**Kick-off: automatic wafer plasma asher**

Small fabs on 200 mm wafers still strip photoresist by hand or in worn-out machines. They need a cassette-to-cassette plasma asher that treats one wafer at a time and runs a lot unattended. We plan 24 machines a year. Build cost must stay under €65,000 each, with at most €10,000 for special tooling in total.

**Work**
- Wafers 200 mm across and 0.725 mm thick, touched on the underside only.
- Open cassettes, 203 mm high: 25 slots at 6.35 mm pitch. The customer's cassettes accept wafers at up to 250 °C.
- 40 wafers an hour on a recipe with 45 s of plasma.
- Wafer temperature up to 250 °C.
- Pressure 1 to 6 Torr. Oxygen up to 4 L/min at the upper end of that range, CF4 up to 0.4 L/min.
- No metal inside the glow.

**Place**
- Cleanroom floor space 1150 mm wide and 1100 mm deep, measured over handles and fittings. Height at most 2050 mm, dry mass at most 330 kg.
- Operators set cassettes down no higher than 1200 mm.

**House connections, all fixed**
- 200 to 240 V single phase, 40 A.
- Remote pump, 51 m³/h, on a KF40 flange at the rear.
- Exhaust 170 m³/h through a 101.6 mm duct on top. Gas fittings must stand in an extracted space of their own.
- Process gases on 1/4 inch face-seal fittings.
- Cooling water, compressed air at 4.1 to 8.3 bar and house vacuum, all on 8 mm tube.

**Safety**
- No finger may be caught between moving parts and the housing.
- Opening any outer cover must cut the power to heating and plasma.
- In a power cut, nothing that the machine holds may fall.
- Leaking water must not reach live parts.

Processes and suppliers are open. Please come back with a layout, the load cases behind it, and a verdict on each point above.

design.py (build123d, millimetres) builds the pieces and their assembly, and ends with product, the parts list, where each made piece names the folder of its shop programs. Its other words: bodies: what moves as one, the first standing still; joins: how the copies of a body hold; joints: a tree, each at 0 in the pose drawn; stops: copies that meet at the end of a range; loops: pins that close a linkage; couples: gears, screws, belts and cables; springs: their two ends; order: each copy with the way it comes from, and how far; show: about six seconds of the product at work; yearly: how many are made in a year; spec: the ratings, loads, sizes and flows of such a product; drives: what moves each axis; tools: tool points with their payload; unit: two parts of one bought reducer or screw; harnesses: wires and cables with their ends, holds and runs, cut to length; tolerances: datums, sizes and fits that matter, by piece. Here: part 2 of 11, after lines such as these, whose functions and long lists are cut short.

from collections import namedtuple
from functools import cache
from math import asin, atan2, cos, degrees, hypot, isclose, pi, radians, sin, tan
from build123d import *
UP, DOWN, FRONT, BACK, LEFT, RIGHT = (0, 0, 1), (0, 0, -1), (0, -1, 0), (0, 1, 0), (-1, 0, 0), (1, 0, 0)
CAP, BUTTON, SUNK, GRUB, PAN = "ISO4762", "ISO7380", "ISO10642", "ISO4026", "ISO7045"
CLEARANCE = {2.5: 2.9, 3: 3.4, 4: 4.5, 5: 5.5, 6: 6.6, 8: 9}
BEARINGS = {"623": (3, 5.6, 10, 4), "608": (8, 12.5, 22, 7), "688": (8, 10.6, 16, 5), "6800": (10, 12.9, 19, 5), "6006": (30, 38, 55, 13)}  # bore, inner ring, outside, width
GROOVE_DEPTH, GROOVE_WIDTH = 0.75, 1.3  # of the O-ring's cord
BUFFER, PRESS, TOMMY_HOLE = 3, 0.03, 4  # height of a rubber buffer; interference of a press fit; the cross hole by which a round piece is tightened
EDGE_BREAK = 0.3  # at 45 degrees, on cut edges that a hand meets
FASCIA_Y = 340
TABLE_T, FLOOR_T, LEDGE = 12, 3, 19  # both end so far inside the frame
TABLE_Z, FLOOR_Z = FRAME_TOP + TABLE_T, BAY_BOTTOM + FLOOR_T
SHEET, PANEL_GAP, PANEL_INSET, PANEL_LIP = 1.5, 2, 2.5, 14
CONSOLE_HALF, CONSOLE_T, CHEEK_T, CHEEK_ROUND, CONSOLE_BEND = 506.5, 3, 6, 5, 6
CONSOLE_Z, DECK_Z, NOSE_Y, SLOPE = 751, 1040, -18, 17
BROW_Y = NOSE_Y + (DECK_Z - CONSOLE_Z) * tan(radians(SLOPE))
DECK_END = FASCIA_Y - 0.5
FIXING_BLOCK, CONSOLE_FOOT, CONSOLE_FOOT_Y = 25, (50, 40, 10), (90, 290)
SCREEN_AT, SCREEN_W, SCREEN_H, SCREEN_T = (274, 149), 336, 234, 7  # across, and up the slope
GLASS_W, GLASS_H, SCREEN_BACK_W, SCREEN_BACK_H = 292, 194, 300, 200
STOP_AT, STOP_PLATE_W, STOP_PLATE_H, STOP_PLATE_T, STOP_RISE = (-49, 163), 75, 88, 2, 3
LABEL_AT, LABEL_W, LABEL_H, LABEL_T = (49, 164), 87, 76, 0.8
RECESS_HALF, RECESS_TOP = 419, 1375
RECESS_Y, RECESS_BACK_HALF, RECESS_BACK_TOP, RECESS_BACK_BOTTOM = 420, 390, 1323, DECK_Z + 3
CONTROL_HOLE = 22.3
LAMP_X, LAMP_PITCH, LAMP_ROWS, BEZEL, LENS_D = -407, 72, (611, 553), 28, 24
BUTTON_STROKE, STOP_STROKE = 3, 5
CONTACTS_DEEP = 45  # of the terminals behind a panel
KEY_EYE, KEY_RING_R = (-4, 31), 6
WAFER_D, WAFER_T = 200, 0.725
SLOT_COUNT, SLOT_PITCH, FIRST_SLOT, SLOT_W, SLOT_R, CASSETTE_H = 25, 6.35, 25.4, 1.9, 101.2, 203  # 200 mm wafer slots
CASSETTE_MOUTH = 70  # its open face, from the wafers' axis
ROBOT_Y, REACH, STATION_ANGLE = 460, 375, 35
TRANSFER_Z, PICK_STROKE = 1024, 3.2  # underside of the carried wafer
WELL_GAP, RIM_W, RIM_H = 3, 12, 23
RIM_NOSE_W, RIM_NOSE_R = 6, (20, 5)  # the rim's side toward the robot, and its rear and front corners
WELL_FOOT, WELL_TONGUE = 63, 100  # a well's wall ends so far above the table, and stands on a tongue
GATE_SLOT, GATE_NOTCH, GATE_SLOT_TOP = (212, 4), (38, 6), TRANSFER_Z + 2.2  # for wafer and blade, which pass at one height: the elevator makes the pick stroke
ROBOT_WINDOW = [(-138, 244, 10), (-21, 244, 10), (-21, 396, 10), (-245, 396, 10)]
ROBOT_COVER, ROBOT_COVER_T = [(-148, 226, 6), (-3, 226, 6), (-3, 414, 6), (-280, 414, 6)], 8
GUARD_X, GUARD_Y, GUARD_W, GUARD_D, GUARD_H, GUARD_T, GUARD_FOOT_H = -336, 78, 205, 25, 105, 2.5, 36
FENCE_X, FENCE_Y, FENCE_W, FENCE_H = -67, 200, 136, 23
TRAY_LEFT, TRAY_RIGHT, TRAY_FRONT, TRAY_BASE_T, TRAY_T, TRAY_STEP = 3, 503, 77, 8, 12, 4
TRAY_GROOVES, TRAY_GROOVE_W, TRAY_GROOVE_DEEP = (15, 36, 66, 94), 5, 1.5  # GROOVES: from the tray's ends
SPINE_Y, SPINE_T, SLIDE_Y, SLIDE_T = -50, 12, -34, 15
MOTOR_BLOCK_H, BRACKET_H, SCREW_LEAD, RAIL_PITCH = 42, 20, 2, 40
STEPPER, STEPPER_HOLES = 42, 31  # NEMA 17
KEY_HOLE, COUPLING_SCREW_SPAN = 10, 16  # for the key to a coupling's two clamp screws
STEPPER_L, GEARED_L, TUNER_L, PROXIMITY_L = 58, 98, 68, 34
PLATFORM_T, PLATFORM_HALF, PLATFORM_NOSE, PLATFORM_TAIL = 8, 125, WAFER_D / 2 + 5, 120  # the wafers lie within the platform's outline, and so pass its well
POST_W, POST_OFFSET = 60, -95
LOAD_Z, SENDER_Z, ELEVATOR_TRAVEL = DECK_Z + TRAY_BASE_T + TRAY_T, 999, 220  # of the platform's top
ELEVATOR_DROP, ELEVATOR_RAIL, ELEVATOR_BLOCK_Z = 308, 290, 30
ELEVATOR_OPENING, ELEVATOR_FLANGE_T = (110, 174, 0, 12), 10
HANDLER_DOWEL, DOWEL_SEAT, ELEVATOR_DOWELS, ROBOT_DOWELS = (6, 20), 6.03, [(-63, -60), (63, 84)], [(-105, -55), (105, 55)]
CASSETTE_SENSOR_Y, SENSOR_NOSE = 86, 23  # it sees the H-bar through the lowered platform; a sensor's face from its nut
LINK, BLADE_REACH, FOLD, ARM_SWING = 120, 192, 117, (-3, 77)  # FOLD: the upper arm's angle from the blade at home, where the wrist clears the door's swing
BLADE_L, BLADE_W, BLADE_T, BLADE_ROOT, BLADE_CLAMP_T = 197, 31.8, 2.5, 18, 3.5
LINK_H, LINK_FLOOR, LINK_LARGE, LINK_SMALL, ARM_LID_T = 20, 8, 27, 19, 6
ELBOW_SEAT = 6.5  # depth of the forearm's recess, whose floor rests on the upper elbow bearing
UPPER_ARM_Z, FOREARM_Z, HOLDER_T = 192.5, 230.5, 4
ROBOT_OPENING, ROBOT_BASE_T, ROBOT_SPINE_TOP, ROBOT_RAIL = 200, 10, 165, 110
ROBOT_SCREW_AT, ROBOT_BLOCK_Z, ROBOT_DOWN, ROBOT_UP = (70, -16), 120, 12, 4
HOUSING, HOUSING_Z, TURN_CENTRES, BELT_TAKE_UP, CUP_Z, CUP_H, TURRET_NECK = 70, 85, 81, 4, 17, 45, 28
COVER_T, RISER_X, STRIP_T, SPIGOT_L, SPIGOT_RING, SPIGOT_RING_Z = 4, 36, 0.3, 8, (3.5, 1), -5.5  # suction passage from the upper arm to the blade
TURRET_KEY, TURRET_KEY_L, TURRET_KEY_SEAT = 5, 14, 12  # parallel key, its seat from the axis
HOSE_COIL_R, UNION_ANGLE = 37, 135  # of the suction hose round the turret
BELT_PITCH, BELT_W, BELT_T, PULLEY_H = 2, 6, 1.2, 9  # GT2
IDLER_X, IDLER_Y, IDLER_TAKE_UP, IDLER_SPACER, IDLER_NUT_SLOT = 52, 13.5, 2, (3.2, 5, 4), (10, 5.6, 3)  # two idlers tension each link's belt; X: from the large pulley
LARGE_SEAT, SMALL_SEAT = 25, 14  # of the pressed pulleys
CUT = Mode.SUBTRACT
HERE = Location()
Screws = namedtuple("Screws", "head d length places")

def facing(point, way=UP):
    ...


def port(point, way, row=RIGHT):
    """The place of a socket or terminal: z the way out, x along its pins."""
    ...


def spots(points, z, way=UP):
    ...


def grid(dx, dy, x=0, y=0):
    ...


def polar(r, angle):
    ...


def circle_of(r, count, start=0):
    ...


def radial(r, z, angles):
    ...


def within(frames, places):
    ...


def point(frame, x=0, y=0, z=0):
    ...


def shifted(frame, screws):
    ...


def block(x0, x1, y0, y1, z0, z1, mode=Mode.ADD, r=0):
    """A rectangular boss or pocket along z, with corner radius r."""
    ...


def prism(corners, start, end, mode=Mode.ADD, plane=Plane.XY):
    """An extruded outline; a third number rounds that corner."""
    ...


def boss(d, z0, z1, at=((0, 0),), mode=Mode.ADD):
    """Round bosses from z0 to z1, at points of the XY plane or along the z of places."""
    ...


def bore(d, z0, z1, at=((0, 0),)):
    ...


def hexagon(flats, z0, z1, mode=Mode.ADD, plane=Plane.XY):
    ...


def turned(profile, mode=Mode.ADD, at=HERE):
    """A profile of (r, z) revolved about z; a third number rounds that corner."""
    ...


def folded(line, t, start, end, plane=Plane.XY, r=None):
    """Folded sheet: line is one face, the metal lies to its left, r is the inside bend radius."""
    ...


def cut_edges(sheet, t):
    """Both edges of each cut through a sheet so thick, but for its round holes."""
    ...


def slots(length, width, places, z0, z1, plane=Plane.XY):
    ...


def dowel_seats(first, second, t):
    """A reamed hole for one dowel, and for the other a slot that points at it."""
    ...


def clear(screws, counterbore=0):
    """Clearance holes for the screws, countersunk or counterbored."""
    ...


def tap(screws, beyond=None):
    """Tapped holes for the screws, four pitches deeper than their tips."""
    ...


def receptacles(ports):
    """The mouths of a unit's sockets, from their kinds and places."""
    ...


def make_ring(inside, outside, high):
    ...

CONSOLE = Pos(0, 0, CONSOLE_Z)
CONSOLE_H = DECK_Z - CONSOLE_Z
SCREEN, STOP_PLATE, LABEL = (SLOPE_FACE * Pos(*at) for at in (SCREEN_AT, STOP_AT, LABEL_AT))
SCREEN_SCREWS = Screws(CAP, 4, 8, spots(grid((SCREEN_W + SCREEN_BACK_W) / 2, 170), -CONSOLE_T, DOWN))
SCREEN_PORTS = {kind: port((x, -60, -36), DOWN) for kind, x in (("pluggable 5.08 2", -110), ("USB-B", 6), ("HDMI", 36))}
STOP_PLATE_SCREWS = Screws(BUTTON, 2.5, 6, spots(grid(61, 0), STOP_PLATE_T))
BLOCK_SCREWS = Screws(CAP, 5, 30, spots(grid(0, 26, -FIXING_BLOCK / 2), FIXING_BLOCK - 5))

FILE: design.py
BLOCK_FACE_SCREWS = Screws(BUTTON, 5, 10, [facing((SHEET, 0, FIXING_BLOCK / 2), RIGHT)])  # of the sheet that a block holds
CONSOLE_SCREWS = Screws(CAP, 5, 20, [facing((10 - CONSOLE_FOOT[0], 0, -TABLE_T), DOWN)])  # reached only from below the table


@cache
def make_console():
    half = CONSOLE_HALF - CHEEK_T
    with BuildPart() as console:
        folded([(DECK_END, CONSOLE_H), (BROW_Y, CONSOLE_H), (NOSE_Y, 0), (10, 0)], CONSOLE_T, -half, half, Plane.YZ, CONSOLE_BEND)
        tongue = [(RECESS_HALF - 1, DECK_END), (RECESS_BACK_HALF - 2, RECESS_Y - 1)]
        prism(tongue + [(-x, y) for x, y in tongue[::-1]], CONSOLE_H - CONSOLE_T, CONSOLE_H)
        for opening in (*[well_outline(station, WELL_GAP) for station in STATIONS], ROBOT_WINDOW):
            prism(opening, CONSOLE_H - CONSOLE_T, CONSOLE_H, CUT)
        with BuildSketch(Plane(SCREEN)):
            RectangleRounded(SCREEN_BACK_W + 2, SCREEN_BACK_H + 2, 4)
        extrude(amount=-CONSOLE_T, mode=CUT)
        clear(shifted(SCREEN, SCREEN_SCREWS))
        bore(CONTROL_HOLE, -CONSOLE_T, 0, [STOP_PLATE * Pos(0, STOP_RISE)])
        tap(shifted(STOP_PLATE, STOP_PLATE_SCREWS))
        for frame, screws in ((DECK, TRAY_SCREWS), (RIM, RIM_SCREWS), (GUARD, GUARD_FOOT_SCREWS)):
            clear(shifted(CONSOLE.inverse() * frame, screws))
        tap(shifted(CONSOLE.inverse() * FENCE, FENCE_SCREWS))
        clear(shifted(CONSOLE.inverse() * DECK, ROBOT_COVER_SCREWS))
    return console.part


@cache
def make_right_cheek():
    with BuildPart() as cheek:
        prism([(DECK_END, 0), (DECK_END, CONSOLE_H), (BROW_Y, CONSOLE_H, CONSOLE_BEND + CONSOLE_T), (NOSE_Y, 0, CONSOLE_BEND + CONSOLE_T)], 0, CHEEK_T, plane=Plane.YZ)
        fillet(cheek.faces().sort_by(Axis.X)[-1].edges(), CHEEK_ROUND)
    return cheek.part


@cache
def make_left_cheek():
    with BuildPart() as cheek:
        add(make_right_cheek())
        mirror(about=Plane.YZ, mode=Mode.REPLACE)
    return cheek.part


@cache
def make_fixing_block():
    with BuildPart() as holder:
        block(-FIXING_BLOCK, 0, -20, 20, 0, FIXING_BLOCK)
        clear(BLOCK_SCREWS, 5)
        tap(BLOCK_FACE_SCREWS)
    return holder.part


@cache
def make_console_foot():
    """Welded to a cheek, so that the console has no screw outside."""
    length, width, high = CONSOLE_FOOT
    with BuildPart() as foot:
        block(-length, 0, -width / 2, width / 2, 0, high)
        tap(CONSOLE_SCREWS)
    return foot.part


@cache
def make_stop_plate():
    with BuildPart() as plate:
        with BuildSketch():
            RectangleRounded(STOP_PLATE_W, STOP_PLATE_H, 3)
        extrude(amount=STOP_PLATE_T)
        bore(CONTROL_HOLE, 0, STOP_PLATE_T, [(0, STOP_RISE)])
        clear(STOP_PLATE_SCREWS)
    return plate.part


@cache
def make_warning_plate():
    with BuildPart() as plate:
        with BuildSketch():
            RectangleRounded(LABEL_W, LABEL_H, 3)
        extrude(amount=LABEL_T)
    return plate.part


@cache
def make_touchscreen():
    with BuildPart() as screen:
        with BuildSketch():
            RectangleRounded(SCREEN_W, SCREEN_H, 8)
        extrude(amount=SCREEN_T)
        fillet(screen.edges().group_by(Axis.Z)[-1], 2)
        block(-SCREEN_BACK_W / 2, SCREEN_BACK_W / 2, -SCREEN_BACK_H / 2, SCREEN_BACK_H / 2, -36, 0, r=4)
        block(-GLASS_W / 2, GLASS_W / 2, -GLASS_H / 2, GLASS_H / 2, SCREEN_T - 3, SCREEN_T, CUT)
        tap(SCREEN_SCREWS, 1)
        receptacles(SCREEN_PORTS)
    return screen.part


@cache
def make_touchscreen_glass():
    with BuildPart() as glass:
        block(-GLASS_W / 2, GLASS_W / 2, -GLASS_H / 2, GLASS_H / 2, SCREEN_T - 3, SCREEN_T - 1)
    return glass.part


@cache
def make_emergency_stop():
    with BuildPart() as body:
        turned([(0, -22), (11, -22), (11, 0), (25, 0), (25, 7, 2), (22, 7), (22, 12), (8, 12), (8, -8), (0, -8)])
    return body.part


@cache
def make_emergency_stop_button():
    with BuildPart() as head:
        turned([(0, STOP_STROKE - 8), (7.95, STOP_STROKE - 8), (7.95, 12 + STOP_STROKE), (21, 12 + STOP_STROKE), (21, 27), (24, 28), (24, 32), (23.2, 32.5), (24, 33), (24, 38, 4), (16, 39), (15, 37.5), (0, 37.5)])
    return head.part


@cache
def make_contact_block():
    """A switch block that screws onto an operator's neck behind the panel."""
    with BuildPart() as contacts:
        boss(30, -12, 0)
        block(-16, 16, -21, 21, -CONTACTS_DEEP, -12, r=2)
        bore(22, -22, 0)
    return contacts.part


@cache
def make_bezel(deep=CONTACTS_DEEP):
    """The square bezel and threaded body of a lamp, button or key switch."""
    with BuildPart() as body:
        block(-BEZEL / 2, BEZEL / 2, -BEZEL / 2, BEZEL / 2, 0, 7, r=2.5)
        chamfer(body.edges().group_by(Axis.Z)[-1], 1)
        boss(3, 7, 7.6, grid(BEZEL - 6.5, BEZEL - 6.5))  # the heads of its four corner studs
        boss(22, -18, 0)
        boss(20, -deep, -18)
        bore(LENS_D + 0.1, 1, 7)
    return body.part


@cache
def make_lens(foot):
    with BuildPart() as lens:
        turned([(0, foot), (LENS_D / 2, foot), (LENS_D / 2, 11, 2), (0, 12)])
    return lens.part


@cache
def make_key():
    with BuildPart() as key:
        turned([(0, 1), (LENS_D / 2, 1), (LENS_D / 2, 12, 2), (0, 12)])
        block(-1, 1, -4, 4, 3, 12, CUT)
    return key.part


@cache
def make_key_blade():
    with BuildPart() as blade:
        prism([(-4, 3), (4, 3), (4, 15), (10, 18, 3), (10, 36, 7), (-10, 36, 7), (-10, 18, 3), (-4, 15)], -1, 1, plane=Plane.YZ)
        bore(5, -1, 1, [facing((0, *KEY_EYE), RIGHT)])
    return blade.part


@cache
def make_key_ring():
    with BuildPart() as ring:
        Torus(KEY_RING_R, 0.75)
    return ring.part


@cache
def make_isolator_plate():
    with BuildPart() as plate:
        block(-17, 17, -31, 31, 0, 5, r=2.5)
        chamfer(plate.edges().group_by(Axis.Z)[-1], 1)
        turned([(0, 5), (16, 5), (14, 12), (0, 12)])
        boss(5, 5, 6.5, [(0, 23)])
        boss(22, -20, 0)
        bore(10, -20, 12)
    return plate.part


@cache
def make_isolator_handle():
    with BuildPart() as handle:
        block(-10, 10, -26, 16, 14, 34, r=6)
        fillet(handle.edges().group_by(Axis.Z)[-1], 2)
        turned([(0, -15), (4.95, -15), (4.95, 12.2), (17, 12.2), (17, 21, 3), (0, 21)])
        block(-3, 3, -3, 3, -60, -15)  # the square shaft that works the switch on the power plate
    return handle.part


# Deck

DECK = Pos(0, 0, DECK_Z)
ROBOT = Pos(0, ROBOT_Y, TABLE_Z)
STATIONS = [ROBOT * Rot(0, 0, angle) * Pos(-REACH, 0) for angle in (STATION_ANGLE, 180 - STATION_ANGLE)]  # x points at the robot
RIM = STATIONS[0] * Pos(0, 0, DECK_Z - TABLE_Z)
GUARD, FENCE = DECK * Pos(GUARD_X, GUARD_Y), DECK * Pos(FENCE_X, FENCE_Y)
TRAY_SCREWS = Screws(BUTTON, 4, 16, spots([(86, 208), (150, 103), (450, 125), (480, 290), (205, 385)], -CONSOLE_T, DOWN))
RIM_SCREWS = Screws(BUTTON, 4, 10, spots([*grid(0, 120, -129), *grid(0, 268, 70)], -CONSOLE_T, DOWN))
GUARD_FOOT_SCREWS = Screws(BUTTON, 4, 10, spots(grid(160, 0, 0, GUARD_D / 2), -CONSOLE_T, DOWN))
GUARD_SCREWS = Screws(BUTTON, 4, 10, spots(grid(120, 0, 0, GUARD_D - 9), GUARD_FOOT_H + GUARD_T))
FENCE_SCREWS = Screws(BUTTON, 4, 6, spots(grid(90, 0, 0, 12), SHEET))
ROBOT_COVER_SCREWS = Screws(BUTTON, 4, 10, spots([(-143, 235), (-12, 235), (-12, 405), (-258, 405)], -CONSOLE_T, DOWN))  # the deck is bare under their heads, and so earths the pane


def well_outline(station, grow=0, nose=PLATFORM_NOSE):
    """The six-sided outline of a platform, grown on all sides."""
    half = [(nose + grow, PLATFORM_HALF + grow), (-40 - 0.3 * grow, PLATFORM_HALF + grow), (-PLATFORM_TAIL - grow, 70 + grow / 2)]
    return [(*point(station, u, v)[:2], 5 + grow) for u, v in half + [(u, -v) for u, v in half[::-1]]]


def tray_outline(step):
    left, right, front = TRAY_LEFT + step, TRAY_RIGHT - step, TRAY_FRONT + step
    return [(left, front, 110 - step), (right, front, 45 - step), (right, FASCIA_Y - 2, 35), (412, FASCIA_Y - 2, 8), (383, RECESS_Y - 3, 15), (190, RECESS_Y - 3, 60), (left, 300, 110)]


@cache
def make_tray_base():
    with BuildPart() as base:
        prism(tray_outline(TRAY_STEP), 0, TRAY_BASE_T)
        prism(well_outline(STATIONS[1], WELL_GAP), 0, TRAY_BASE_T, CUT)
        clear(TRAY_SCREWS)
    return base.part


@cache
def make_wafer_tray():
    top = TRAY_BASE_T + TRAY_T
    with BuildPart() as tray:
        prism(tray_outline(0), TRAY_BASE_T, top)
        chamfer(tray.edges().group_by(Axis.Z)[-1], 1)
        chamfer(tray.edges().group_by(Axis.Z)[0], EDGE_BREAK)
        prism(well_outline(STATIONS[1], WELL_GAP), TRAY_BASE_T, top, CUT)
        chamfer(tray.edges(Select.LAST).group_by(Axis.Z)[-1], EDGE_BREAK)
        for flare, deep, taper in ((EDGE_BREAK, EDGE_BREAK, 45), (0, TRAY_GROOVE_DEEP, 0)):  # the grooves' broken edges, then the grooves
            with BuildSketch(Plane.XY.offset(top)):
                with Locations(((TRAY_LEFT + TRAY_RIGHT) / 2, (TRAY_FRONT + FASCIA_Y) / 2)):
                    for edge in TRAY_GROOVES:
                        for inset, mode in ((edge - flare, Mode.ADD), (edge + TRAY_GROOVE_W + flare, CUT)):
                            SlotOverall(TRAY_RIGHT - TRAY_LEFT - 2 * inset, FASCIA_Y - TRAY_FRONT - 2 * inset, mode=mode)
            extrude(amount=-deep, taper=taper, mode=CUT)
        tap(TRAY_SCREWS)
    return tray.part


@cache
def make_well_rim():
    """Closed all round and higher than the raised platform, whose edge it covers."""
    rear, *sides, front = well_outline(HERE, WELL_GAP + RIM_W, PLATFORM_NOSE + RIM_NOSE_W - RIM_W)
    with BuildPart() as rim:
        prism([(*rear[:2], RIM_NOSE_R[0]), *sides, (*front[:2], RIM_NOSE_R[1])], 0, RIM_H)
        prism(well_outline(HERE, WELL_GAP), 0, RIM_H, CUT)
        chamfer(rim.edges().group_by(Axis.Z)[-1], EDGE_BREAK)
        tap(RIM_SCREWS)
    return rim.part


@cache
def make_guard_foot():
    with BuildPart() as foot:
        block(-GUARD_W / 2, GUARD_W / 2, 0, GUARD_D, 0, GUARD_FOOT_H, r=3)
        chamfer(foot.edges().group_by(Axis.Z)[-1], 1)
        tap(GUARD_FOOT_SCREWS)
        tap(GUARD_SCREWS)
    return foot.part


@cache
def make_cassette_guard():
    half, low, high, relief = GUARD_W / 2, GUARD_FOOT_H, GUARD_FOOT_H + GUARD_H, 2 * GUARD_T + 0.2
    with BuildPart() as guard:
        folded([(-half, GUARD_D), (-half, 0), (half, 0), (half, GUARD_D)], GUARD_T, low + relief, high - relief)
        folded([(GUARD_D, high), (0, high), (0, low), (GUARD_D, low)], GUARD_T, relief - half, half - relief, Plane.YZ)
        clear(GUARD_SCREWS)
    return guard.part


@cache
def make_robot_fence():
    with BuildPart() as fence:
        folded([(0, FENCE_H), (0, 0), (20, 0)], SHEET, -FENCE_W / 2, FENCE_W / 2, Plane.YZ)
        clear(FENCE_SCREWS)
    return fence.part


@cache
def make_robot_cover():
    """A smoked pane shuts the deck over the robot."""
    with BuildPart() as cover:
        prism(ROBOT_COVER, 0, ROBOT_COVER_T)
        chamfer(cover.edges().group_by(Axis.Z)[-1], 1)
        tap(ROBOT_COVER_SCREWS)
    return cover.part


@cache
def make_wafer():
    with BuildPart() as wafer:
        boss(WAFER_D, 0, WAFER_T)
        prism([(WAFER_D / 2 - 1, 0), (WAFER_D / 2 + 1, -2), (WAFER_D / 2 + 1, 2)], 0, WAFER_T, CUT)
    return wafer.part


@cache
def make_cassette():
    outside, mouth = SLOT_R + 4, CASSETTE_MOUTH
    comb = [(SLOT_R, 0), (outside, 0), (outside, CASSETTE_H), (SLOT_R, CASSETTE_H)]
    for k in range(SLOT_COUNT, -1, -1):
        z, root = FIRST_SLOT + (k - 0.5) * SLOT_PITCH, (SLOT_PITCH - SLOT_W) / 2
        comb += [(SLOT_R, z + root), (98, z + root), (92, z), (98, z - root), (SLOT_R, z - root)]
    with BuildPart() as cassette:
        with BuildSketch(Plane.YZ) as side:
            Polygon(*comb, align=None)
        extrude(side.sketch, mouth, dir=RIGHT)
        revolve(side.sketch, Axis.Z, 55)
        block(mouth - 4, mouth, outside - 1, 116, 0, CASSETTE_H)
        block(-108, -83, 60, 64, 0, CASSETTE_H - 24)
        block(15, 34, SLOT_R - 0.5, outside, 22, CASSETTE_H - 20, CUT)
        mirror(about=Plane.XZ)
        prism([(mouth, outside - 1), (-outside + 1, outside - 1, 100), (-outside + 1, 1 - outside, 100), (mouth, 1 - outside)], CASSETTE_H - 5, CASSETTE_H)
        block(-6, 6, -SLOT_R - 1, SLOT_R + 1, 3, 11)
    return cassette.part


# Screw drives, shared by the elevators and the robot's lift

BLOCK_MOTOR_SCREWS = Screws(CAP, 3, 35, spots(grid(STEPPER_HOLES, STEPPER_HOLES), 31 - MOTOR_BLOCK_H))
MOTOR_BLOCK_SCREWS = Screws(CAP, 5, 16, [facing((x, SPINE_Y - SPINE_T + 5, z), FRONT) for x, z in grid(30, 22, 0, -MOTOR_BLOCK_H / 2)])
STEPPER_SCREWS = Screws(CAP, 3, 4, spots(grid(STEPPER_HOLES, STEPPER_HOLES), 0))
GUIDE_SCREWS = Screws(CAP, 3, 14, [facing((x, SLIDE_Y + 10.5, z), BACK) for x, z in grid(25, 25)])
BRACKET_SCREWS = Screws(CAP, 5, 20, [facing((x, SLIDE_Y + 5.5, BRACKET_H / 2), FRONT) for x in (-18, 18)])
NUT_SCREWS = Screws(CAP, 3, 10, spots(grid(0, 23), -4, DOWN))
FLAG_SCREWS = Screws(CAP, 4, 8, [facing((24, SLIDE_Y, 8), FRONT)])


def rail_screws(length):
    count = round(length / RAIL_PITCH)
    return Screws(CAP, 3, 12, [facing((0, SPINE_Y + 5.5, length / 2 + (k - (count - 1) / 2) * RAIL_PITCH), BACK) for k in range(count)])


@cache
def make_guide_rail(length):
    with BuildPart() as rail:
        block(-7.5, 7.5, SPINE_Y, SPINE_Y + 10, 0, length)
        bore(3, 0, length, grid(15, 0, 0, SPINE_Y + 7))
        clear(rail_screws(length), 5)
    return rail.part


@cache
def make_guide_block():
    with BuildPart() as runner:
        block(-16, 16, SPINE_Y + 4, SLIDE_Y, -29.4, 29.4)
        block(-7.55, 7.55, SPINE_Y, SPINE_Y + 10.05, -29.4, 29.4, CUT)
        boss(2.9, -29.4, 29.4, grid(15, 0, 0, SPINE_Y + 7))
        tap(GUIDE_SCREWS, 1)
    return runner.part


@cache
def make_lead_screw(length):
    with BuildPart() as screw:
        turned([(0, -23), (4, -23), (4, 0), (5, 0), (5, length), (4, length), (4, length + 7), (0, length + 7)])
    return screw.part


@cache
def make_lead_nut():
    with BuildPart() as nut:
        turned([(5.03, -4), (15, -4), (15, 0), (7.97, 0), (7.97, 18), (5.03, 18)])
        clear(NUT_SCREWS)
    return nut.part


@cache
def make_nut_bracket():
    with BuildPart() as bracket:
        prism([(-25, SLIDE_Y + SLIDE_T), (25, SLIDE_Y + SLIDE_T), (25, 17, 6), (-25, 17, 6)], 0, BRACKET_H)
        bore(16, 0, BRACKET_H)
        tap(BRACKET_SCREWS)
        tap(NUT_SCREWS)
    return bracket.part


@cache
def make_motor_block():  # pushed up along the spine to take out the screw's end play
    with BuildPart() as mount:
        prism([(-25, SPINE_Y), (25, SPINE_Y), (25, 22, 4), (-25, 22, 4)], -MOTOR_BLOCK_H, 0)
        bore(22, -7, 0)
        bore(18, -9, -7)
        bore(22.05, -MOTOR_BLOCK_H, -9)
        bore(KEY_HOLE, 0, 22, [facing((0, 0, z), BACK) for _, z in grid(0, COUPLING_SCREW_SPAN, 0, -23.5)])
        clear(BLOCK_MOTOR_SCREWS, 12)
        tap(MOTOR_BLOCK_SCREWS)
    return mount.part


def motor_port(length):
    return port((0, STEPPER / 2 + 6, 6.5 - length), BACK)


@cache
def make_stepper(length, shaft, plug="Micro-Fit 2x5"):
    """plug: of the socket on its side; without one, the cable leaves by a gland on the axis."""
    with BuildPart() as motor:
        block(-STEPPER / 2, STEPPER / 2, -STEPPER / 2, STEPPER / 2, -length, 0)
        chamfer(motor.edges().filter_by(Axis.Z), 4)
        boss(22, 0, 2)
        if plug:
            block(-9.5, 9.5, STEPPER / 2, STEPPER / 2 + 6, 2 - length, 11 - length)
            receptacles({plug: motor_port(length)})
        else:
            hexagon(14, -length - 6, -length)
        bore(shaft + 0.06, -30, 2)
        tap(STEPPER_SCREWS, 1)
    return motor.part


@cache
def make_motor_shaft(d, length):
    with BuildPart() as shaft:
        boss(d, -30, length)
        block(d / 2 - 0.5, d, -d, d, 4, length, CUT)
    return shaft.part


@cache
def make_coupling(lower, upper):
    with BuildPart() as coupling:
        turned([(lower / 2, 0), (9.5, 0), (9.5, 8), (8, 9), (8, 16), (9.5, 17), (9.5, 25), (upper / 2, 25), (upper / 2, 12.5), (lower / 2, 12.4)])
    return coupling.part


@cache
def make_proximity_switch():
    with BuildPart() as switch:
        boss(8, 0, PROXIMITY_L)
        hexagon(13, SENSOR_NOSE, SENSOR_NOSE + 4)
    return switch.part


def switch_place(z):
    """Faces the flag screw of a slide whose foot stands at z."""
    return Pos(0, 0, z) * FLAG_SCREWS.places[0] * Pos(0, 0, 5)


# Elevators

ELEVATORS = [station * Pos(0, POST_OFFSET - SLIDE_Y - SLIDE_T / 2) for station in STATIONS]
POST_LOW = BUFFER - ELEVATOR_DROP
POST_HIGH = POST_LOW + ELEVATOR_TRAVEL
POST_L = LOAD_Z - PLATFORM_T - TABLE_Z - POST_HIGH
POSTS = [drive * Pos(0, 0, POST_HIGH + z - LOAD_Z) for drive, z in zip(ELEVATORS, (SENDER_Z, LOAD_Z))]
PLATFORMS = [station * Pos(0, 0, z - TABLE_Z) for station, z in zip(STATIONS, (SENDER_Z, LOAD_Z))]
ELEVATOR_FOOT, ELEVATOR_RAIL_AT = Pos(0, 0, -ELEVATOR_DROP), Pos(0, 0, 1 - ELEVATOR_DROP)
POST_GUIDE, POST_BRACKET = Pos(0, 0, ELEVATOR_BLOCK_Z), Pos(0, 0, -POST_HIGH - BUFFER - BRACKET_H)
ELEVATOR_SWITCHES = [switch_place(POST_LOW + 2), switch_place(POST_HIGH - 2)]
CASSETTE_SENSOR = facing((0, CASSETTE_SENSOR_Y, SENSOR_NOSE), DOWN)

ELEVATOR_RAIL_SCREWS = shifted(ELEVATOR_RAIL_AT, rail_screws(ELEVATOR_RAIL))
ELEVATOR_SCREWS = Screws(CAP, 6, 20, spots(grid(ELEVATOR_OPENING[0] + 16, ELEVATOR_OPENING[1] + 16, *ELEVATOR_OPENING[2:]), ELEVATOR_FLANGE_T))
SPINE_SCREWS = Screws(CAP, 5, 20, spots([(x, SPINE_Y - SPINE_T / 2) for x in (-30, 0, 30)], ELEVATOR_FLANGE_T))
PLATFORM_SCREWS = Screws(SUNK, 5, 20, spots(grid(48, 0, 0, POST_OFFSET), 0))
LOCATORS = [Rot(0, 0, a) * Pos(0, SLOT_R - 11.4) for a in (0, 180)]
LOCATOR_SCREWS = Screws(SUNK, 3, 12, spots(grid(26, 0, 0, -5), 6))
WELL_NOSE, WELL_TAIL, WELL_H = PLATFORM_NOSE + WELL_GAP, PLATFORM_TAIL + WELL_GAP, DECK_Z - CONSOLE_T - 0.5 - TABLE_Z
WELL_BLOCKS = [Pos(WELL_NOSE, 0), Pos(-WELL_TAIL, 0) * Rot(0, 0, 180)]
WELL_SCREWS = Screws(BUTTON, 5, 10, within(WELL_BLOCKS, [facing((SHEET, 0, FIXING_BLOCK / 2), RIGHT)]))


@cache
def make_elevator_flange():
    w, h, _, y = ELEVATOR_OPENING
    with BuildPart() as flange:
        block(-w / 2 - 17, w / 2 + 17, y - h / 2 - 17, y + h / 2 + 17, 0, ELEVATOR_FLANGE_T, r=5)
        block(-POST_W / 2 - 3, POST_W / 2 + 3, SLIDE_Y - 3, SLIDE_Y + SLIDE_T + 3, 0, ELEVATOR_FLANGE_T, CUT, 5.5)
        block(-42, 42, 35, CASSETTE_SENSOR_Y - 11, 0, ELEVATOR_FLANGE_T, CUT, 8)
        bore(8, 0, SENSOR_NOSE, [CASSETTE_SENSOR])
        bore(22, 0, 7)
        bore(18, 0, ELEVATOR_FLANGE_T)
        dowel_seats(*ELEVATOR_DOWELS, ELEVATOR_FLANGE_T)
        clear(ELEVATOR_SCREWS)
        clear(SPINE_SCREWS)
    return flange.part


@cache
def make_elevator_spine():
    with BuildPart() as spine:
        block(-40, 40, SPINE_Y - SPINE_T, SPINE_Y, -ELEVATOR_DROP - MOTOR_BLOCK_H, 0)
        tap(SPINE_SCREWS)
        tap(ELEVATOR_RAIL_SCREWS, SPINE_T)
        clear(shifted(ELEVATOR_FOOT, MOTOR_BLOCK_SCREWS), 5)
        bore(8, 0, 30, ELEVATOR_SWITCHES)
    return spine.part


@cache
def make_elevator_post():
    with BuildPart() as post:
        block(-POST_W / 2, POST_W / 2, SLIDE_Y, SLIDE_Y + SLIDE_T, 0, POST_L)
        clear(shifted(POST_GUIDE, GUIDE_SCREWS), 5)
        clear(shifted(POST_BRACKET, BRACKET_SCREWS), 6)
        tap(FLAG_SCREWS)
        tap(shifted(POSTS[0].inverse() * PLATFORMS[0], PLATFORM_SCREWS))
    return post.part


@cache
def make_platform():
    with BuildPart() as platform:
        prism(well_outline(HERE), -PLATFORM_T, 0)
        chamfer(platform.edges().group_by(Axis.Z)[-1], 1)
        for r in (50, 70):
            turned([(r, 0), (r, -TRAY_GROOVE_DEEP), (r + TRAY_GROOVE_W, -TRAY_GROOVE_DEEP), (r + TRAY_GROOVE_W, 0)], CUT)
            chamfer(platform.edges(Select.LAST).group_by(Axis.Z)[-1], EDGE_BREAK)
        block(-22, 22, -35, 35, -PLATFORM_T, 0, CUT, 8)
        chamfer(platform.edges(Select.LAST).group_by(Axis.Z)[-1] + platform.edges().group_by(Axis.Z)[0], EDGE_BREAK)
        clear(PLATFORM_SCREWS)
        for place in LOCATORS:
            tap(shifted(place, LOCATOR_SCREWS), PLATFORM_T)
    return platform.part


@cache
def make_cassette_locator():  # its notch takes the cassette's H-bar
    with BuildPart() as locator:
        block(-18, 18, -10, 10, 0, 6, r=3)
        block(-6.2, 6.2, -10, 10, 2.8, 6, CUT)
        chamfer(locator.edges().group_by(Axis.Z)[-1], 1)
        clear(LOCATOR_SCREWS)
    return locator.part


@cache
def make_well_wall():
    """Lines a well flush with the deck's edge over the whole travel, so that no finger gets between platform and deck."""
    with BuildPart() as liner:
        folded([corner[:2] for corner in well_outline(HERE, WELL_GAP)[::-1]], SHEET, WELL_FOOT, WELL_H)
        block(-WELL_TAIL - SHEET, -WELL_TAIL, -WELL_TONGUE / 2, WELL_TONGUE / 2, 0, WELL_FOOT)
        clear(WELL_SCREWS)
    return liner.part


@cache
def make_well_gate():  # the well's side toward the robot; its slot is too narrow for a finger
    half, top = PLATFORM_HALF + WELL_GAP + SHEET, GATE_SLOT_TOP - TABLE_Z
    slot = [(GATE_NOTCH[0] / 2, top - GATE_NOTCH[1], 1), (GATE_NOTCH[0] / 2, top - GATE_SLOT[1]), (GATE_SLOT[0] / 2, top - GATE_SLOT[1], 1), (GATE_SLOT[0] / 2, top, 1)]
    with BuildPart() as gate:
        block(WELL_NOSE, WELL_NOSE + SHEET, -half, half, 0, WELL_H)
        prism(slot + [(-y, *rest) for y, *rest in slot[::-1]], WELL_NOSE, WELL_NOSE + SHEET, CUT, Plane.YZ)
        chamfer(cut_edges(gate, SHEET), EDGE_BREAK)
        clear(WELL_SCREWS)
    return gate.part


# Robot

LIFT_DRIVE, LIFT_GUIDE = Pos(*ROBOT_SCREW_AT), Pos(0, ROBOT_SCREW_AT[1])
LIFT_FOOT_Z = ROBOT_BASE_T + MOTOR_BLOCK_H
CARRIAGE_Z, HOUSING_TOP = LIFT_FOOT_Z + BUFFER + ROBOT_DOWN, ROBOT_SPINE_TOP - BUFFER - ROBOT_UP
LIFT_FOOT, LIFT_BRACKET = LIFT_DRIVE * Pos(0, 0, LIFT_FOOT_Z), LIFT_DRIVE * Pos(0, 0, HOUSING_TOP - BRACKET_H)
LIFT_RAIL, LIFT_BLOCK, LIFT_FLAG = (LIFT_GUIDE * Pos(0, 0, z) for z in (ROBOT_SPINE_TOP - ROBOT_RAIL - 1, ROBOT_BLOCK_Z, CARRIAGE_Z))
LIFT_SWITCH = LIFT_GUIDE * switch_place(CARRIAGE_Z - ROBOT_DOWN + 2)
ROBOT_SPINE_Y, ROBOT_SPINE_X = ROBOT_SCREW_AT[1] + SPINE_Y, (-HOUSING / 2, ROBOT_SCREW_AT[0] + 25)
TURN_MOTOR = Pos(-TURN_CENTRES, 0, HOUSING_Z) * Rot(0, 180, -90)
TURN_PULLEY_Z, TURRET_FOOT = HOUSING_Z - 17, CUP_Z + 30
TURRET = ROBOT * Rot(0, 0, 180 + STATION_ANGLE)
KEY_SEAT = Plane(origin=(TURRET_KEY_SEAT, 0, CUP_Z + CUP_H + 1 + TURRET_KEY_L / 2), x_dir=UP, z_dir=RIGHT)
UPPER_ARM = TURRET * Pos(0, 0, UPPER_ARM_Z) * Rot(0, 0, -FOLD)
FOREARM = UPPER_ARM * Pos(LINK, 0, FOREARM_Z - UPPER_ARM_Z) * Rot(0, 0, 2 * FOLD)
WRIST_H = TRANSFER_Z - TABLE_Z - BLADE_T - HOLDER_T - FOREARM_Z
HAND = FOREARM * Pos(LINK, 0, WRIST_H) * Rot(0, 0, -FOLD)
PULLEY_Z, ELBOW_BEARING_Z, WRIST_BEARING_Z = LINK_FLOOR + 1, (-15, ELBOW_SEAT - 5), (LINK_FLOOR + 2, WRIST_H - 5)
ROBOT_SCREWS = Screws(CAP, 6, 20, spots(grid(210, 166), ROBOT_BASE_T))
TABLE_DOWELS = [point(frame, *spot)[:2] for frame, dowels in zip([*ELEVATORS, ROBOT], (ELEVATOR_DOWELS, ELEVATOR_DOWELS, ROBOT_DOWELS)) for spot in dowels]
ROBOT_SPINE_SCREWS = Screws(CAP, 5, 16, spots([(x, ROBOT_SPINE_Y - SPINE_T / 2) for x in (-25, 22, 70)], 5, DOWN))
SPINE_CAP_SCREWS = Screws(CAP, 5, 16, spots([(x, ROBOT_SPINE_Y - SPINE_T / 2) for x in (55, 85)], ROBOT_SPINE_TOP + 5))
ROBOT_RAIL_SCREWS = shifted(LIFT_RAIL, rail_screws(ROBOT_RAIL))
HOUSING_SCREWS = Screws(CAP, 5, 20, [facing((x, ROBOT_SCREW_AT[1] + SLIDE_Y + 5.5, z), FRONT) for x, z in grid(54, 34, 0, ROBOT_BLOCK_Z)])
TURN_PLATE_SCREWS = Screws(SUNK, 4, 12, spots(grid(56, 56), HOUSING_Z - 6, DOWN))
TURN_MOTOR_SCREWS = Screws(CAP, 3, 10, spots(grid(STEPPER_HOLES, STEPPER_HOLES, -TURN_CENTRES), HOUSING_Z - 6, DOWN))
CUP_SCREWS = Screws(CAP, 3, 35, spots(grid(STEPPER_HOLES, STEPPER_HOLES), 31))
CUP_SET_SCREWS = Screws(GRUB, 5, 6, radial(21, CUP_H - 7, (0, -90)))
ARM_LID_SCREWS = Screws(SUNK, 4, 12, spots([(x, 0) for x in (38, 60, 82)], LINK_H + ARM_LID_T))
FOREARM_COVER_SCREWS = Screws(SUNK, 3, 10, spots([(48, 0), (82, 0)], LINK_H + COVER_T))
REACH_SHAFT_SCREWS = Screws(CAP, 3, 10, spots(circle_of(11, 4, 45), LINK_H + ARM_LID_T + 4))
REACH_PIN = facing((-6, 0, LINK_H + ARM_LID_T / 2), RIGHT)
ELBOW_SCREWS = Screws(CAP, 3, 8, spots(circle_of(14.5, 4, 45), -4, DOWN))
IDLERS = [grid(0, 2 * IDLER_Y, x) for x in (IDLER_X, LINK - IDLER_X)]  # of upper arm and forearm
IDLER_Z = LINK_FLOOR + IDLER_SPACER[2]
IDLER_SCREWS = Screws(CAP, 3, 16, [Pos(0, 0, IDLER_Z + BEARINGS["623"][3])])
HOLDER_SCREWS = Screws(SUNK, 3, 8, spots(circle_of(12.5, 3, 60), HOLDER_T))
BLADE_SCREWS = Screws(SUNK, 3, 10, spots(grid(16, 20, BLADE_ROOT + 14), HOLDER_T + BLADE_T + BLADE_CLAMP_T))
LINK_STRIP, COVER_STRIP, HOLDER_STRIP, BLADE_STRIP = (LINK - RISER_X, 13), (RISER_X, 7), (RISER_X - 8, 7), (BLADE_REACH - RISER_X - 17, 7)  # centres, width
LINK_CHANNEL, COVER_CHANNEL = Pos(RISER_X, 0) * Rot(180, 0, 0), Pos(0, 0, LINK_H + COVER_T)
HOLDER_CHANNEL, BLADE_CHANNEL = Pos(0, 0, HOLDER_T), Pos(RISER_X, 0, HOLDER_T + BLADE_T)
SUCTION_PORT = facing((RISER_X, -22, LINK_FLOOR / 2), FRONT)
SUCTION_UNION = Rot(0, 0, UNION_ANGLE) * Pos(HOSE_COIL_R, 0, HOUSING_TOP)
UNION_STUD, UNION_BARBS = Screws(CAP, 3, 5, [HERE]), [facing((9, 0, 4), RIGHT), facing((0, 9, 4), BACK)]


def suction_channel(at, strip, length, deep):
    """A groove along x below the place, with the rebate for the strip that closes it."""
    slots(strip[0] + strip[1], strip[1], [(strip[0] / 2, 0)], -STRIP_T, 0, Plane(at))
    slots(length + 3, 3, [(length / 2, 0)], -deep, 0, Plane(at))


@cache
def make_channel_strip(centres, width):
    with BuildPart() as strip:
        with BuildSketch():
            with Locations((centres / 2, 0)):
                SlotCenterToCenter(centres, width - 0.3)
        extrude(amount=-STRIP_T)
    return strip.part


@cache
def make_suction_spigot():
    r, root = 2.5 + PRESS / 2, SPIGOT_RING[0] / 2
    low, high = (SPIGOT_RING_Z + s * SPIGOT_RING[1] * GROOVE_WIDTH / 2 for s in (-1, 1))
    with BuildPart() as spigot:
        turned([(0.9, -SPIGOT_L), (r, -SPIGOT_L), (r, low), (root, low), (root, high), (r, high), (r, 2.2), (r - 0.3, 2.5), (0.9, 2.5)])
    return spigot.part


@cache
def make_suction_barb():
    with BuildPart() as barb:
        boss(3, -3, 9)
        hexagon(5, 0, 3.5)
        bore(1.6, -3, 9)
    return barb.part


@cache
def make_suction_union():
    with BuildPart() as union:
        block(-3, 3, -3, 3, 0, 7, r=1)
        boss(UNION_STUD.d, -UNION_STUD.length, 0)
        boss(3, -7, 0, UNION_BARBS)
        bore(1.6, -9.5, 0, UNION_BARBS[:1])
        bore(1.5, -9, 0, UNION_BARBS[1:])
    return union.part


def tip_radius(teeth):
    return teeth * BELT_PITCH / pi / 2 - 0.25


def link_outline(r0, r1, centres=LINK):
    """Two circles and their common tangents."""
    lean = asin((r0 - r1) / centres)
    a, b = (r0 * sin(lean), r0 * cos(lean)), (centres + r1 * sin(lean), r1 * cos(lean))
    with BuildSketch() as outline:
        with BuildLine():
            Line(a, b)
            ThreePointArc(b, (centres + r1, 0), (b[0], -b[1]))
            Line((b[0], -b[1]), (a[0], -a[1]))
            ThreePointArc((a[0], -a[1]), (-r0, 0), a)
        make_face()
    return outline.sketch


def link_tray(r0, r1, idlers):
    """A link hollowed for its belt, with a rib for the lid's screws, and cross slots for the idlers and their nuts."""
    extrude(link_outline(r0, r1), LINK_H, dir=UP)
    extrude(Pos(0, 0, LINK_FLOOR) * link_outline(r0 - 4, r1 - 4), LINK_H, dir=UP, mode=CUT)
    block(30, LINK - 30, -6, 6, LINK_FLOOR, LINK_H, r=5)
    across, width = [Pos(*spot) * Rot(0, 0, 90) for spot in idlers], CLEARANCE[IDLER_SCREWS.d]
    slots(width + IDLER_TAKE_UP, width, across, 0, LINK_FLOOR)
    slots(*IDLER_NUT_SLOT[:2], across, 0, IDLER_NUT_SLOT[2])


@cache
def make_pulley(teeth, inside, hub=None, flanges=2):
    """With one flange, its belt slides on from above."""
    r = tip_radius(teeth)
    with BuildPart() as pulley:
        with BuildSketch():
            Circle(r)
            with PolarLocations(r, teeth):
                Circle(0.55, mode=CUT)
        extrude(amount=PULLEY_H)
        for z in (0, PULLEY_H - 1)[:flanges]:
            boss(2 * r + 3, z, z + 1)
        if hub:
            boss(*hub)
        bore(inside, -20, 20)
    return pulley.part


@cache
def make_turn_motor_pulley():
    """Its slit hub is drawn shut by its own screw."""
    screw = [facing((5, -2.5, -3.5), FRONT)]
    with BuildPart() as pulley:
        add(make_pulley(20, 5, (17, -7, 0)))
        block(0, 9, -0.5, 0.5, -7, 0, CUT)
        bore(5, 0, 8, screw)
        boss(2.5, -6, 0, screw)
        boss(4.5, 0, 2.5, screw)
    return pulley.part


@cache
def make_turret_pulley():
    low, high = CUP_Z + CUP_H - TURN_PULLEY_Z, HOUSING_Z - TURN_PULLEY_Z
    with BuildPart() as pulley:
        add(make_pulley(100, 30, (37, low, high)))
        boss(46, low, PULLEY_H)
        bore(30, low, high)
        block(TURRET_KEY_SEAT, TURRET_KEY_SEAT + TURRET_KEY + 0.2, -TURRET_KEY / 2, TURRET_KEY / 2, low, high, CUT)
    return pulley.part


@cache
def make_turret_key():
    with BuildPart() as key:
        with BuildSketch():
            SlotOverall(TURRET_KEY_L, TURRET_KEY)
        extrude(amount=TURRET_KEY)
    return key.part


@cache
def make_belt(first, second, centres):  # drawn without its teeth
    r0, r1, low = tip_radius(first), tip_radius(second), Pos(0, 0, (PULLEY_H - BELT_W) / 2)
    with BuildPart() as belt:
        extrude(low * link_outline(r0 + BELT_T, r1 + BELT_T, centres), BELT_W, dir=UP)
        extrude(low * link_outline(r0, r1, centres), BELT_W, dir=UP, mode=CUT)
    return belt.part


def waisted_outline(first, second, x, grow):
    """The course of a link's belt round its pulleys and between the idlers at x, grown from its toothed side."""
    wheels = [(Vector(0, 0), tip_radius(first) + grow), (Vector(x, IDLER_Y), grow - BELT_T - BEARINGS["623"][2] / 2), (Vector(LINK, 0), tip_radius(second) + grow)]
    tangents = []
    for (a, ra), (b, rb) in zip(wheels, wheels[1:]):
        normal = Vector(polar(1, 90 + degrees(atan2((b - a).Y, (b - a).X) - asin((ra - rb) / (b - a).length))))
        tangents += [a + normal * ra, b + normal * rb]
    upper, lower = ([(p.X, side * p.Y) for p in tangents] for side in (1, -1))
    with BuildSketch() as outline:
        with BuildLine():
            for side, (a, b, c, d) in ((1, upper), (-1, lower)):
                Line(a, b)
                ThreePointArc(b, (x, side * (IDLER_Y + wheels[1][1])), c)
                Line(c, d)
            ThreePointArc(upper[0], (-wheels[0][1], 0), lower[0])
            ThreePointArc(upper[3], (LINK + wheels[2][1], 0), lower[3])
        make_face()
    return outline.sketch


@cache
def make_link_belt(first, second, x):  # drawn without its teeth
    low = Pos(0, 0, (PULLEY_H - BELT_W) / 2)
    with BuildPart() as belt:
        extrude(low * waisted_outline(first, second, x, BELT_T), BELT_W, dir=UP)
        extrude(low * waisted_outline(first, second, x, 0), BELT_W, dir=UP, mode=CUT)
    return belt.part


@cache
def make_robot_base():
    with BuildPart() as base:
        block(-115, 115, -95, 95, 0, ROBOT_BASE_T, r=10)
        bore(76, 0, ROBOT_BASE_T)
        block(ROBOT_SCREW_AT[0] - 24, ROBOT_SCREW_AT[0] + 24, ROBOT_SCREW_AT[1] - 30, ROBOT_SCREW_AT[1] + 24, 0, ROBOT_BASE_T, CUT, 6)
        dowel_seats(*ROBOT_DOWELS, ROBOT_BASE_T)
        clear(ROBOT_SCREWS)
        clear(ROBOT_SPINE_SCREWS, 5)
    return base.part


@cache
def make_robot_spine():
    with BuildPart() as spine:
        block(*ROBOT_SPINE_X, ROBOT_SPINE_Y - SPINE_T, ROBOT_SPINE_Y, ROBOT_BASE_T, ROBOT_SPINE_TOP)
        tap(ROBOT_SPINE_SCREWS)
        tap(SPINE_CAP_SCREWS)
        tap(ROBOT_RAIL_SCREWS, SPINE_T)
        clear(shifted(LIFT_FOOT, MOTOR_BLOCK_SCREWS), 5)
        bore(8, 0, 30, [LIFT_SWITCH])
        bore(10, 0, 40, HOUSING_SCREWS.places)  # access to the housing's screws
    return spine.part


@cache
def make_spine_cap():
    x, y = ROBOT_SCREW_AT
    with BuildPart() as cap:
        block(x - 25, x + 25, ROBOT_SPINE_Y - SPINE_T, y + 18, ROBOT_SPINE_TOP, ROBOT_SPINE_TOP + 10, r=4)
        bore(22, ROBOT_SPINE_TOP, ROBOT_SPINE_TOP + 7, [(x, y)])
        bore(18, ROBOT_SPINE_TOP, ROBOT_SPINE_TOP + 10, [(x, y)])
        clear(SPINE_CAP_SCREWS, 5)
    return cap.part


@cache
def make_robot_carriage():
    y = ROBOT_SCREW_AT[1] + SLIDE_Y
    with BuildPart() as carriage:
        block(*ROBOT_SPINE_X, y, y + SLIDE_T, CARRIAGE_Z, HOUSING_TOP)
        clear(shifted(LIFT_BLOCK, GUIDE_SCREWS), 5)
        clear(shifted(LIFT_BRACKET, BRACKET_SCREWS), 6)
        clear(HOUSING_SCREWS, 6)
        tap(shifted(LIFT_FLAG, FLAG_SCREWS))
    return carriage.part


@cache
def make_turret_housing():
    with BuildPart() as housing:
        block(-HOUSING / 2, HOUSING / 2, -HOUSING / 2, HOUSING / 2, HOUSING_Z, HOUSING_TOP, r=3)
        bore(BEARINGS["6006"][2], HOUSING_Z, HOUSING_TOP)
        tap(HOUSING_SCREWS)
        tap(TURN_PLATE_SCREWS)
        tap(shifted(SUCTION_UNION, UNION_STUD))
    return housing.part


@cache
def make_turret_spacer():
    _, _, seat, width = BEARINGS["6006"]
    return make_ring(seat - 6, seat - 0.2, HOUSING_TOP - HOUSING_Z - 2 * width)


@cache
def make_turn_motor_plate():
    with BuildPart() as plate:
        block(-TURN_CENTRES - 24, HOUSING / 2, 1 - HOUSING / 2, HOUSING / 2 - 1, HOUSING_Z - 6, HOUSING_Z, r=4)
        bore(49, HOUSING_Z - 6, HOUSING_Z)
        for width, places in ((23, [TURN_MOTOR]), (CLEARANCE[TURN_MOTOR_SCREWS.d], TURN_MOTOR_SCREWS.places)):  # the motor slides to tension the belt
            slots(width + BELT_TAKE_UP, width, [point(place)[:2] for place in places], HOUSING_Z - 6, HOUSING_Z)
        clear(TURN_PLATE_SCREWS)
    return plate.part


@cache
def make_turret_tube():  # the seat of the shoulder pulley is knurled
    top, collar, shoulder, seat = UPPER_ARM_Z + LINK_H - 1, UPPER_ARM_Z - 2, UPPER_ARM_Z + PULLEY_Z, (LARGE_SEAT + PRESS) / 2
    with BuildPart() as tube:
        turned([(9.5, TURRET_FOOT), (15, TURRET_FOOT), (15, HOUSING_TOP), (18, HOUSING_TOP), (18, collar), (TURRET_NECK / 2, collar), (TURRET_NECK / 2, shoulder), (seat, shoulder),
                (seat, top - 0.8), (seat - 0.3, top), (9.5, top), (9.5, top - 5), (8, top - 5), (8, TURRET_FOOT + 5), (9.5, TURRET_FOOT + 5)])
        slots(TURRET_KEY_L, TURRET_KEY, [(0, 0)], 0, TURRET_KEY, KEY_SEAT)
    return tube.part


@cache
def make_reach_motor_cup():
    with BuildPart() as cup:
        block(-22, 22, -22, 22, 0, CUP_H, r=4)
        bore(22.05, 0, CUP_H)
        bore(30.05, TURRET_FOOT - CUP_Z, CUP_H)
        bore(KEY_HOLE, 0, 22, [facing((0, 0, z), LEFT) for _, z in grid(0, COUPLING_SCREW_SPAN, 0, 16.5)])
        clear(CUP_SCREWS, 15)
        bore(5, -8, 2, CUP_SET_SCREWS.places)
    return cup.part


@cache
def make_reach_shaft():
    foot, shoulder, top, r = CUP_Z + 16 - UPPER_ARM_Z, LINK_H - 1, LINK_H + ARM_LID_T + 4, 4 + PRESS / 2
    with BuildPart() as shaft:
        turned([(0, foot), (4, foot), (4, foot + 13), (5, foot + 13), (5, shoulder), (r, shoulder), (r, top - 0.8), (3.7, top), (0, top)])
        bore(3, 0, 12, [REACH_PIN])
    return shaft.part


@cache
def make_reach_hub():
    lid = LINK_H + ARM_LID_T
    with BuildPart() as hub:
        turned([(4, LINK_H - 1), (6.23, LINK_H - 1), (6.23, lid), (15, lid), (15, lid + 4), (4, lid + 4)])
        bore(3, -1, 13, [REACH_PIN])
        clear(REACH_SHAFT_SCREWS)
    return hub.part


@cache
def make_upper_arm():
    with BuildPart() as arm:
        link_tray(LINK_LARGE, LINK_SMALL, IDLERS[0])
        bore(TURRET_NECK + 1, 0, LINK_FLOOR)
        bore(8, 0, LINK_FLOOR, [(LINK, 0)])
        tap(ARM_LID_SCREWS)
        suction_channel(LINK_CHANNEL, LINK_STRIP, LINK - RISER_X, 2)
        bore(2.5, 0, LINK_FLOOR / 2 + 2, [(RISER_X, 0)])
        turned([(0, -24), (1.25, -24), (1.25, -6), (1.5, -6), (1.5, 0), (3.1, 0), (3.1, 5), (0, 5)], CUT, SUCTION_PORT)
    return arm.part


@cache
def make_upper_arm_lid():
    with BuildPart() as lid:
        extrude(Pos(0, 0, LINK_H) * link_outline(LINK_LARGE, LINK_SMALL), ARM_LID_T, dir=UP)
        bore(12.5, LINK_H, LINK_H + ARM_LID_T)
        slots(24 + 2 * LINK_SMALL, 24, [(LINK + LINK_SMALL, 0)], LINK_H, LINK_H + ARM_LID_T)  # slides round the elbow hub once the belt is tensioned
        clear(ARM_LID_SCREWS)
        tap(REACH_SHAFT_SCREWS)
    return lid.part


@cache
def make_elbow_pin():
    foot, top = UPPER_ARM_Z - FOREARM_Z, LINK_H - 0.5
    with BuildPart() as pin:
        turned([(1.5, foot + 2), (3.7, foot + 2), (4 + PRESS / 2, foot + 2.5), (4 + PRESS / 2, foot + LINK_FLOOR), (5, foot + LINK_FLOOR), (5, ELBOW_BEARING_Z[0]),
                (4, ELBOW_BEARING_Z[0]), (4, top - 0.5), (3.7, top), (2.8, top), (2.55, top - 0.7), (2.55, top - SPIGOT_L), (1.5, top - SPIGOT_L - 0.6)])
    return pin.part


@cache
def make_elbow_hub():  # the seat of its pulley is knurled
    foot, seat, r = UPPER_ARM_Z - FOREARM_Z + PULLEY_Z, ELBOW_BEARING_Z[0], (SMALL_SEAT + PRESS) / 2
    with BuildPart() as hub:
        turned([(5.5, foot), (r, foot), (r, foot + PULLEY_H), (11, foot + PULLEY_H), (11, -4), (18, -4), (18, 0), (10.98, 0), (10.98, ELBOW_SEAT - 0.5),
                (8, ELBOW_SEAT - 0.5), (8, seat), (5.5, seat)])
        clear(ELBOW_SCREWS)
    return hub.part


@cache
def make_elbow_spacer():
    return make_ring(14, 15.9, ELBOW_BEARING_Z[1] - ELBOW_BEARING_Z[0] - BEARINGS["688"][3])


@cache
def make_forearm():
    with BuildPart() as arm:
        link_tray(LINK_SMALL, LINK_LARGE, IDLERS[1])
        bore(22, 0, ELBOW_SEAT)
        bore(14, 0, LINK_FLOOR)
        bore(8, 0, LINK_FLOOR, [(LINK, 0)])
        tap(ELBOW_SCREWS)
        tap(FOREARM_COVER_SCREWS)
        suction_channel(LINK_CHANNEL, LINK_STRIP, LINK - RISER_X, 2)
        bore(2.5, 0, LINK_H, [(RISER_X, 0)])
    return arm.part


@cache
def make_forearm_cover():
    with BuildPart() as cover:
        extrude(Pos(0, 0, LINK_H) * link_outline(LINK_SMALL, LINK_LARGE), COVER_T, dir=UP)
        bore(35, LINK_H, LINK_H + COVER_T, [(LINK, 0)])
        suction_channel(COVER_CHANNEL, COVER_STRIP, RISER_X, 1.5)
        bore(5, LINK_H, LINK_H + COVER_T)
        bore(2.5, LINK_H, LINK_H + COVER_T, [(RISER_X, 0)])
        clear(FOREARM_COVER_SCREWS)
    return cover.part


@cache
def make_wrist_pin():
    top = WRIST_H - 0.5
    with BuildPart() as pin:
        turned([(1.5, 2), (3.7, 2), (4 + PRESS / 2, 2.5), (4 + PRESS / 2, LINK_FLOOR), (5, LINK_FLOOR), (5, WRIST_BEARING_Z[0]),
                (4, WRIST_BEARING_Z[0]), (4, top - 0.5), (3.7, top), (2.8, top), (2.55, top - 0.7), (2.55, top - SPIGOT_L), (1.5, top - SPIGOT_L - 0.6)])
    return pin.part


@cache
def make_wrist_hub():  # the seat of its pulley is knurled
    foot, land, r = PULLEY_Z - WRIST_H, WRIST_BEARING_Z[0] + 5 - WRIST_H, (LARGE_SEAT + PRESS) / 2
    with BuildPart() as hub:
        turned([(8, foot), (r, foot), (r, foot + PULLEY_H), (17, foot + PULLEY_H), (17, 0), (8, 0), (8, -5), (7, -5), (7, land), (8, land)])
        tap(HOLDER_SCREWS, 1.6)
    return hub.part
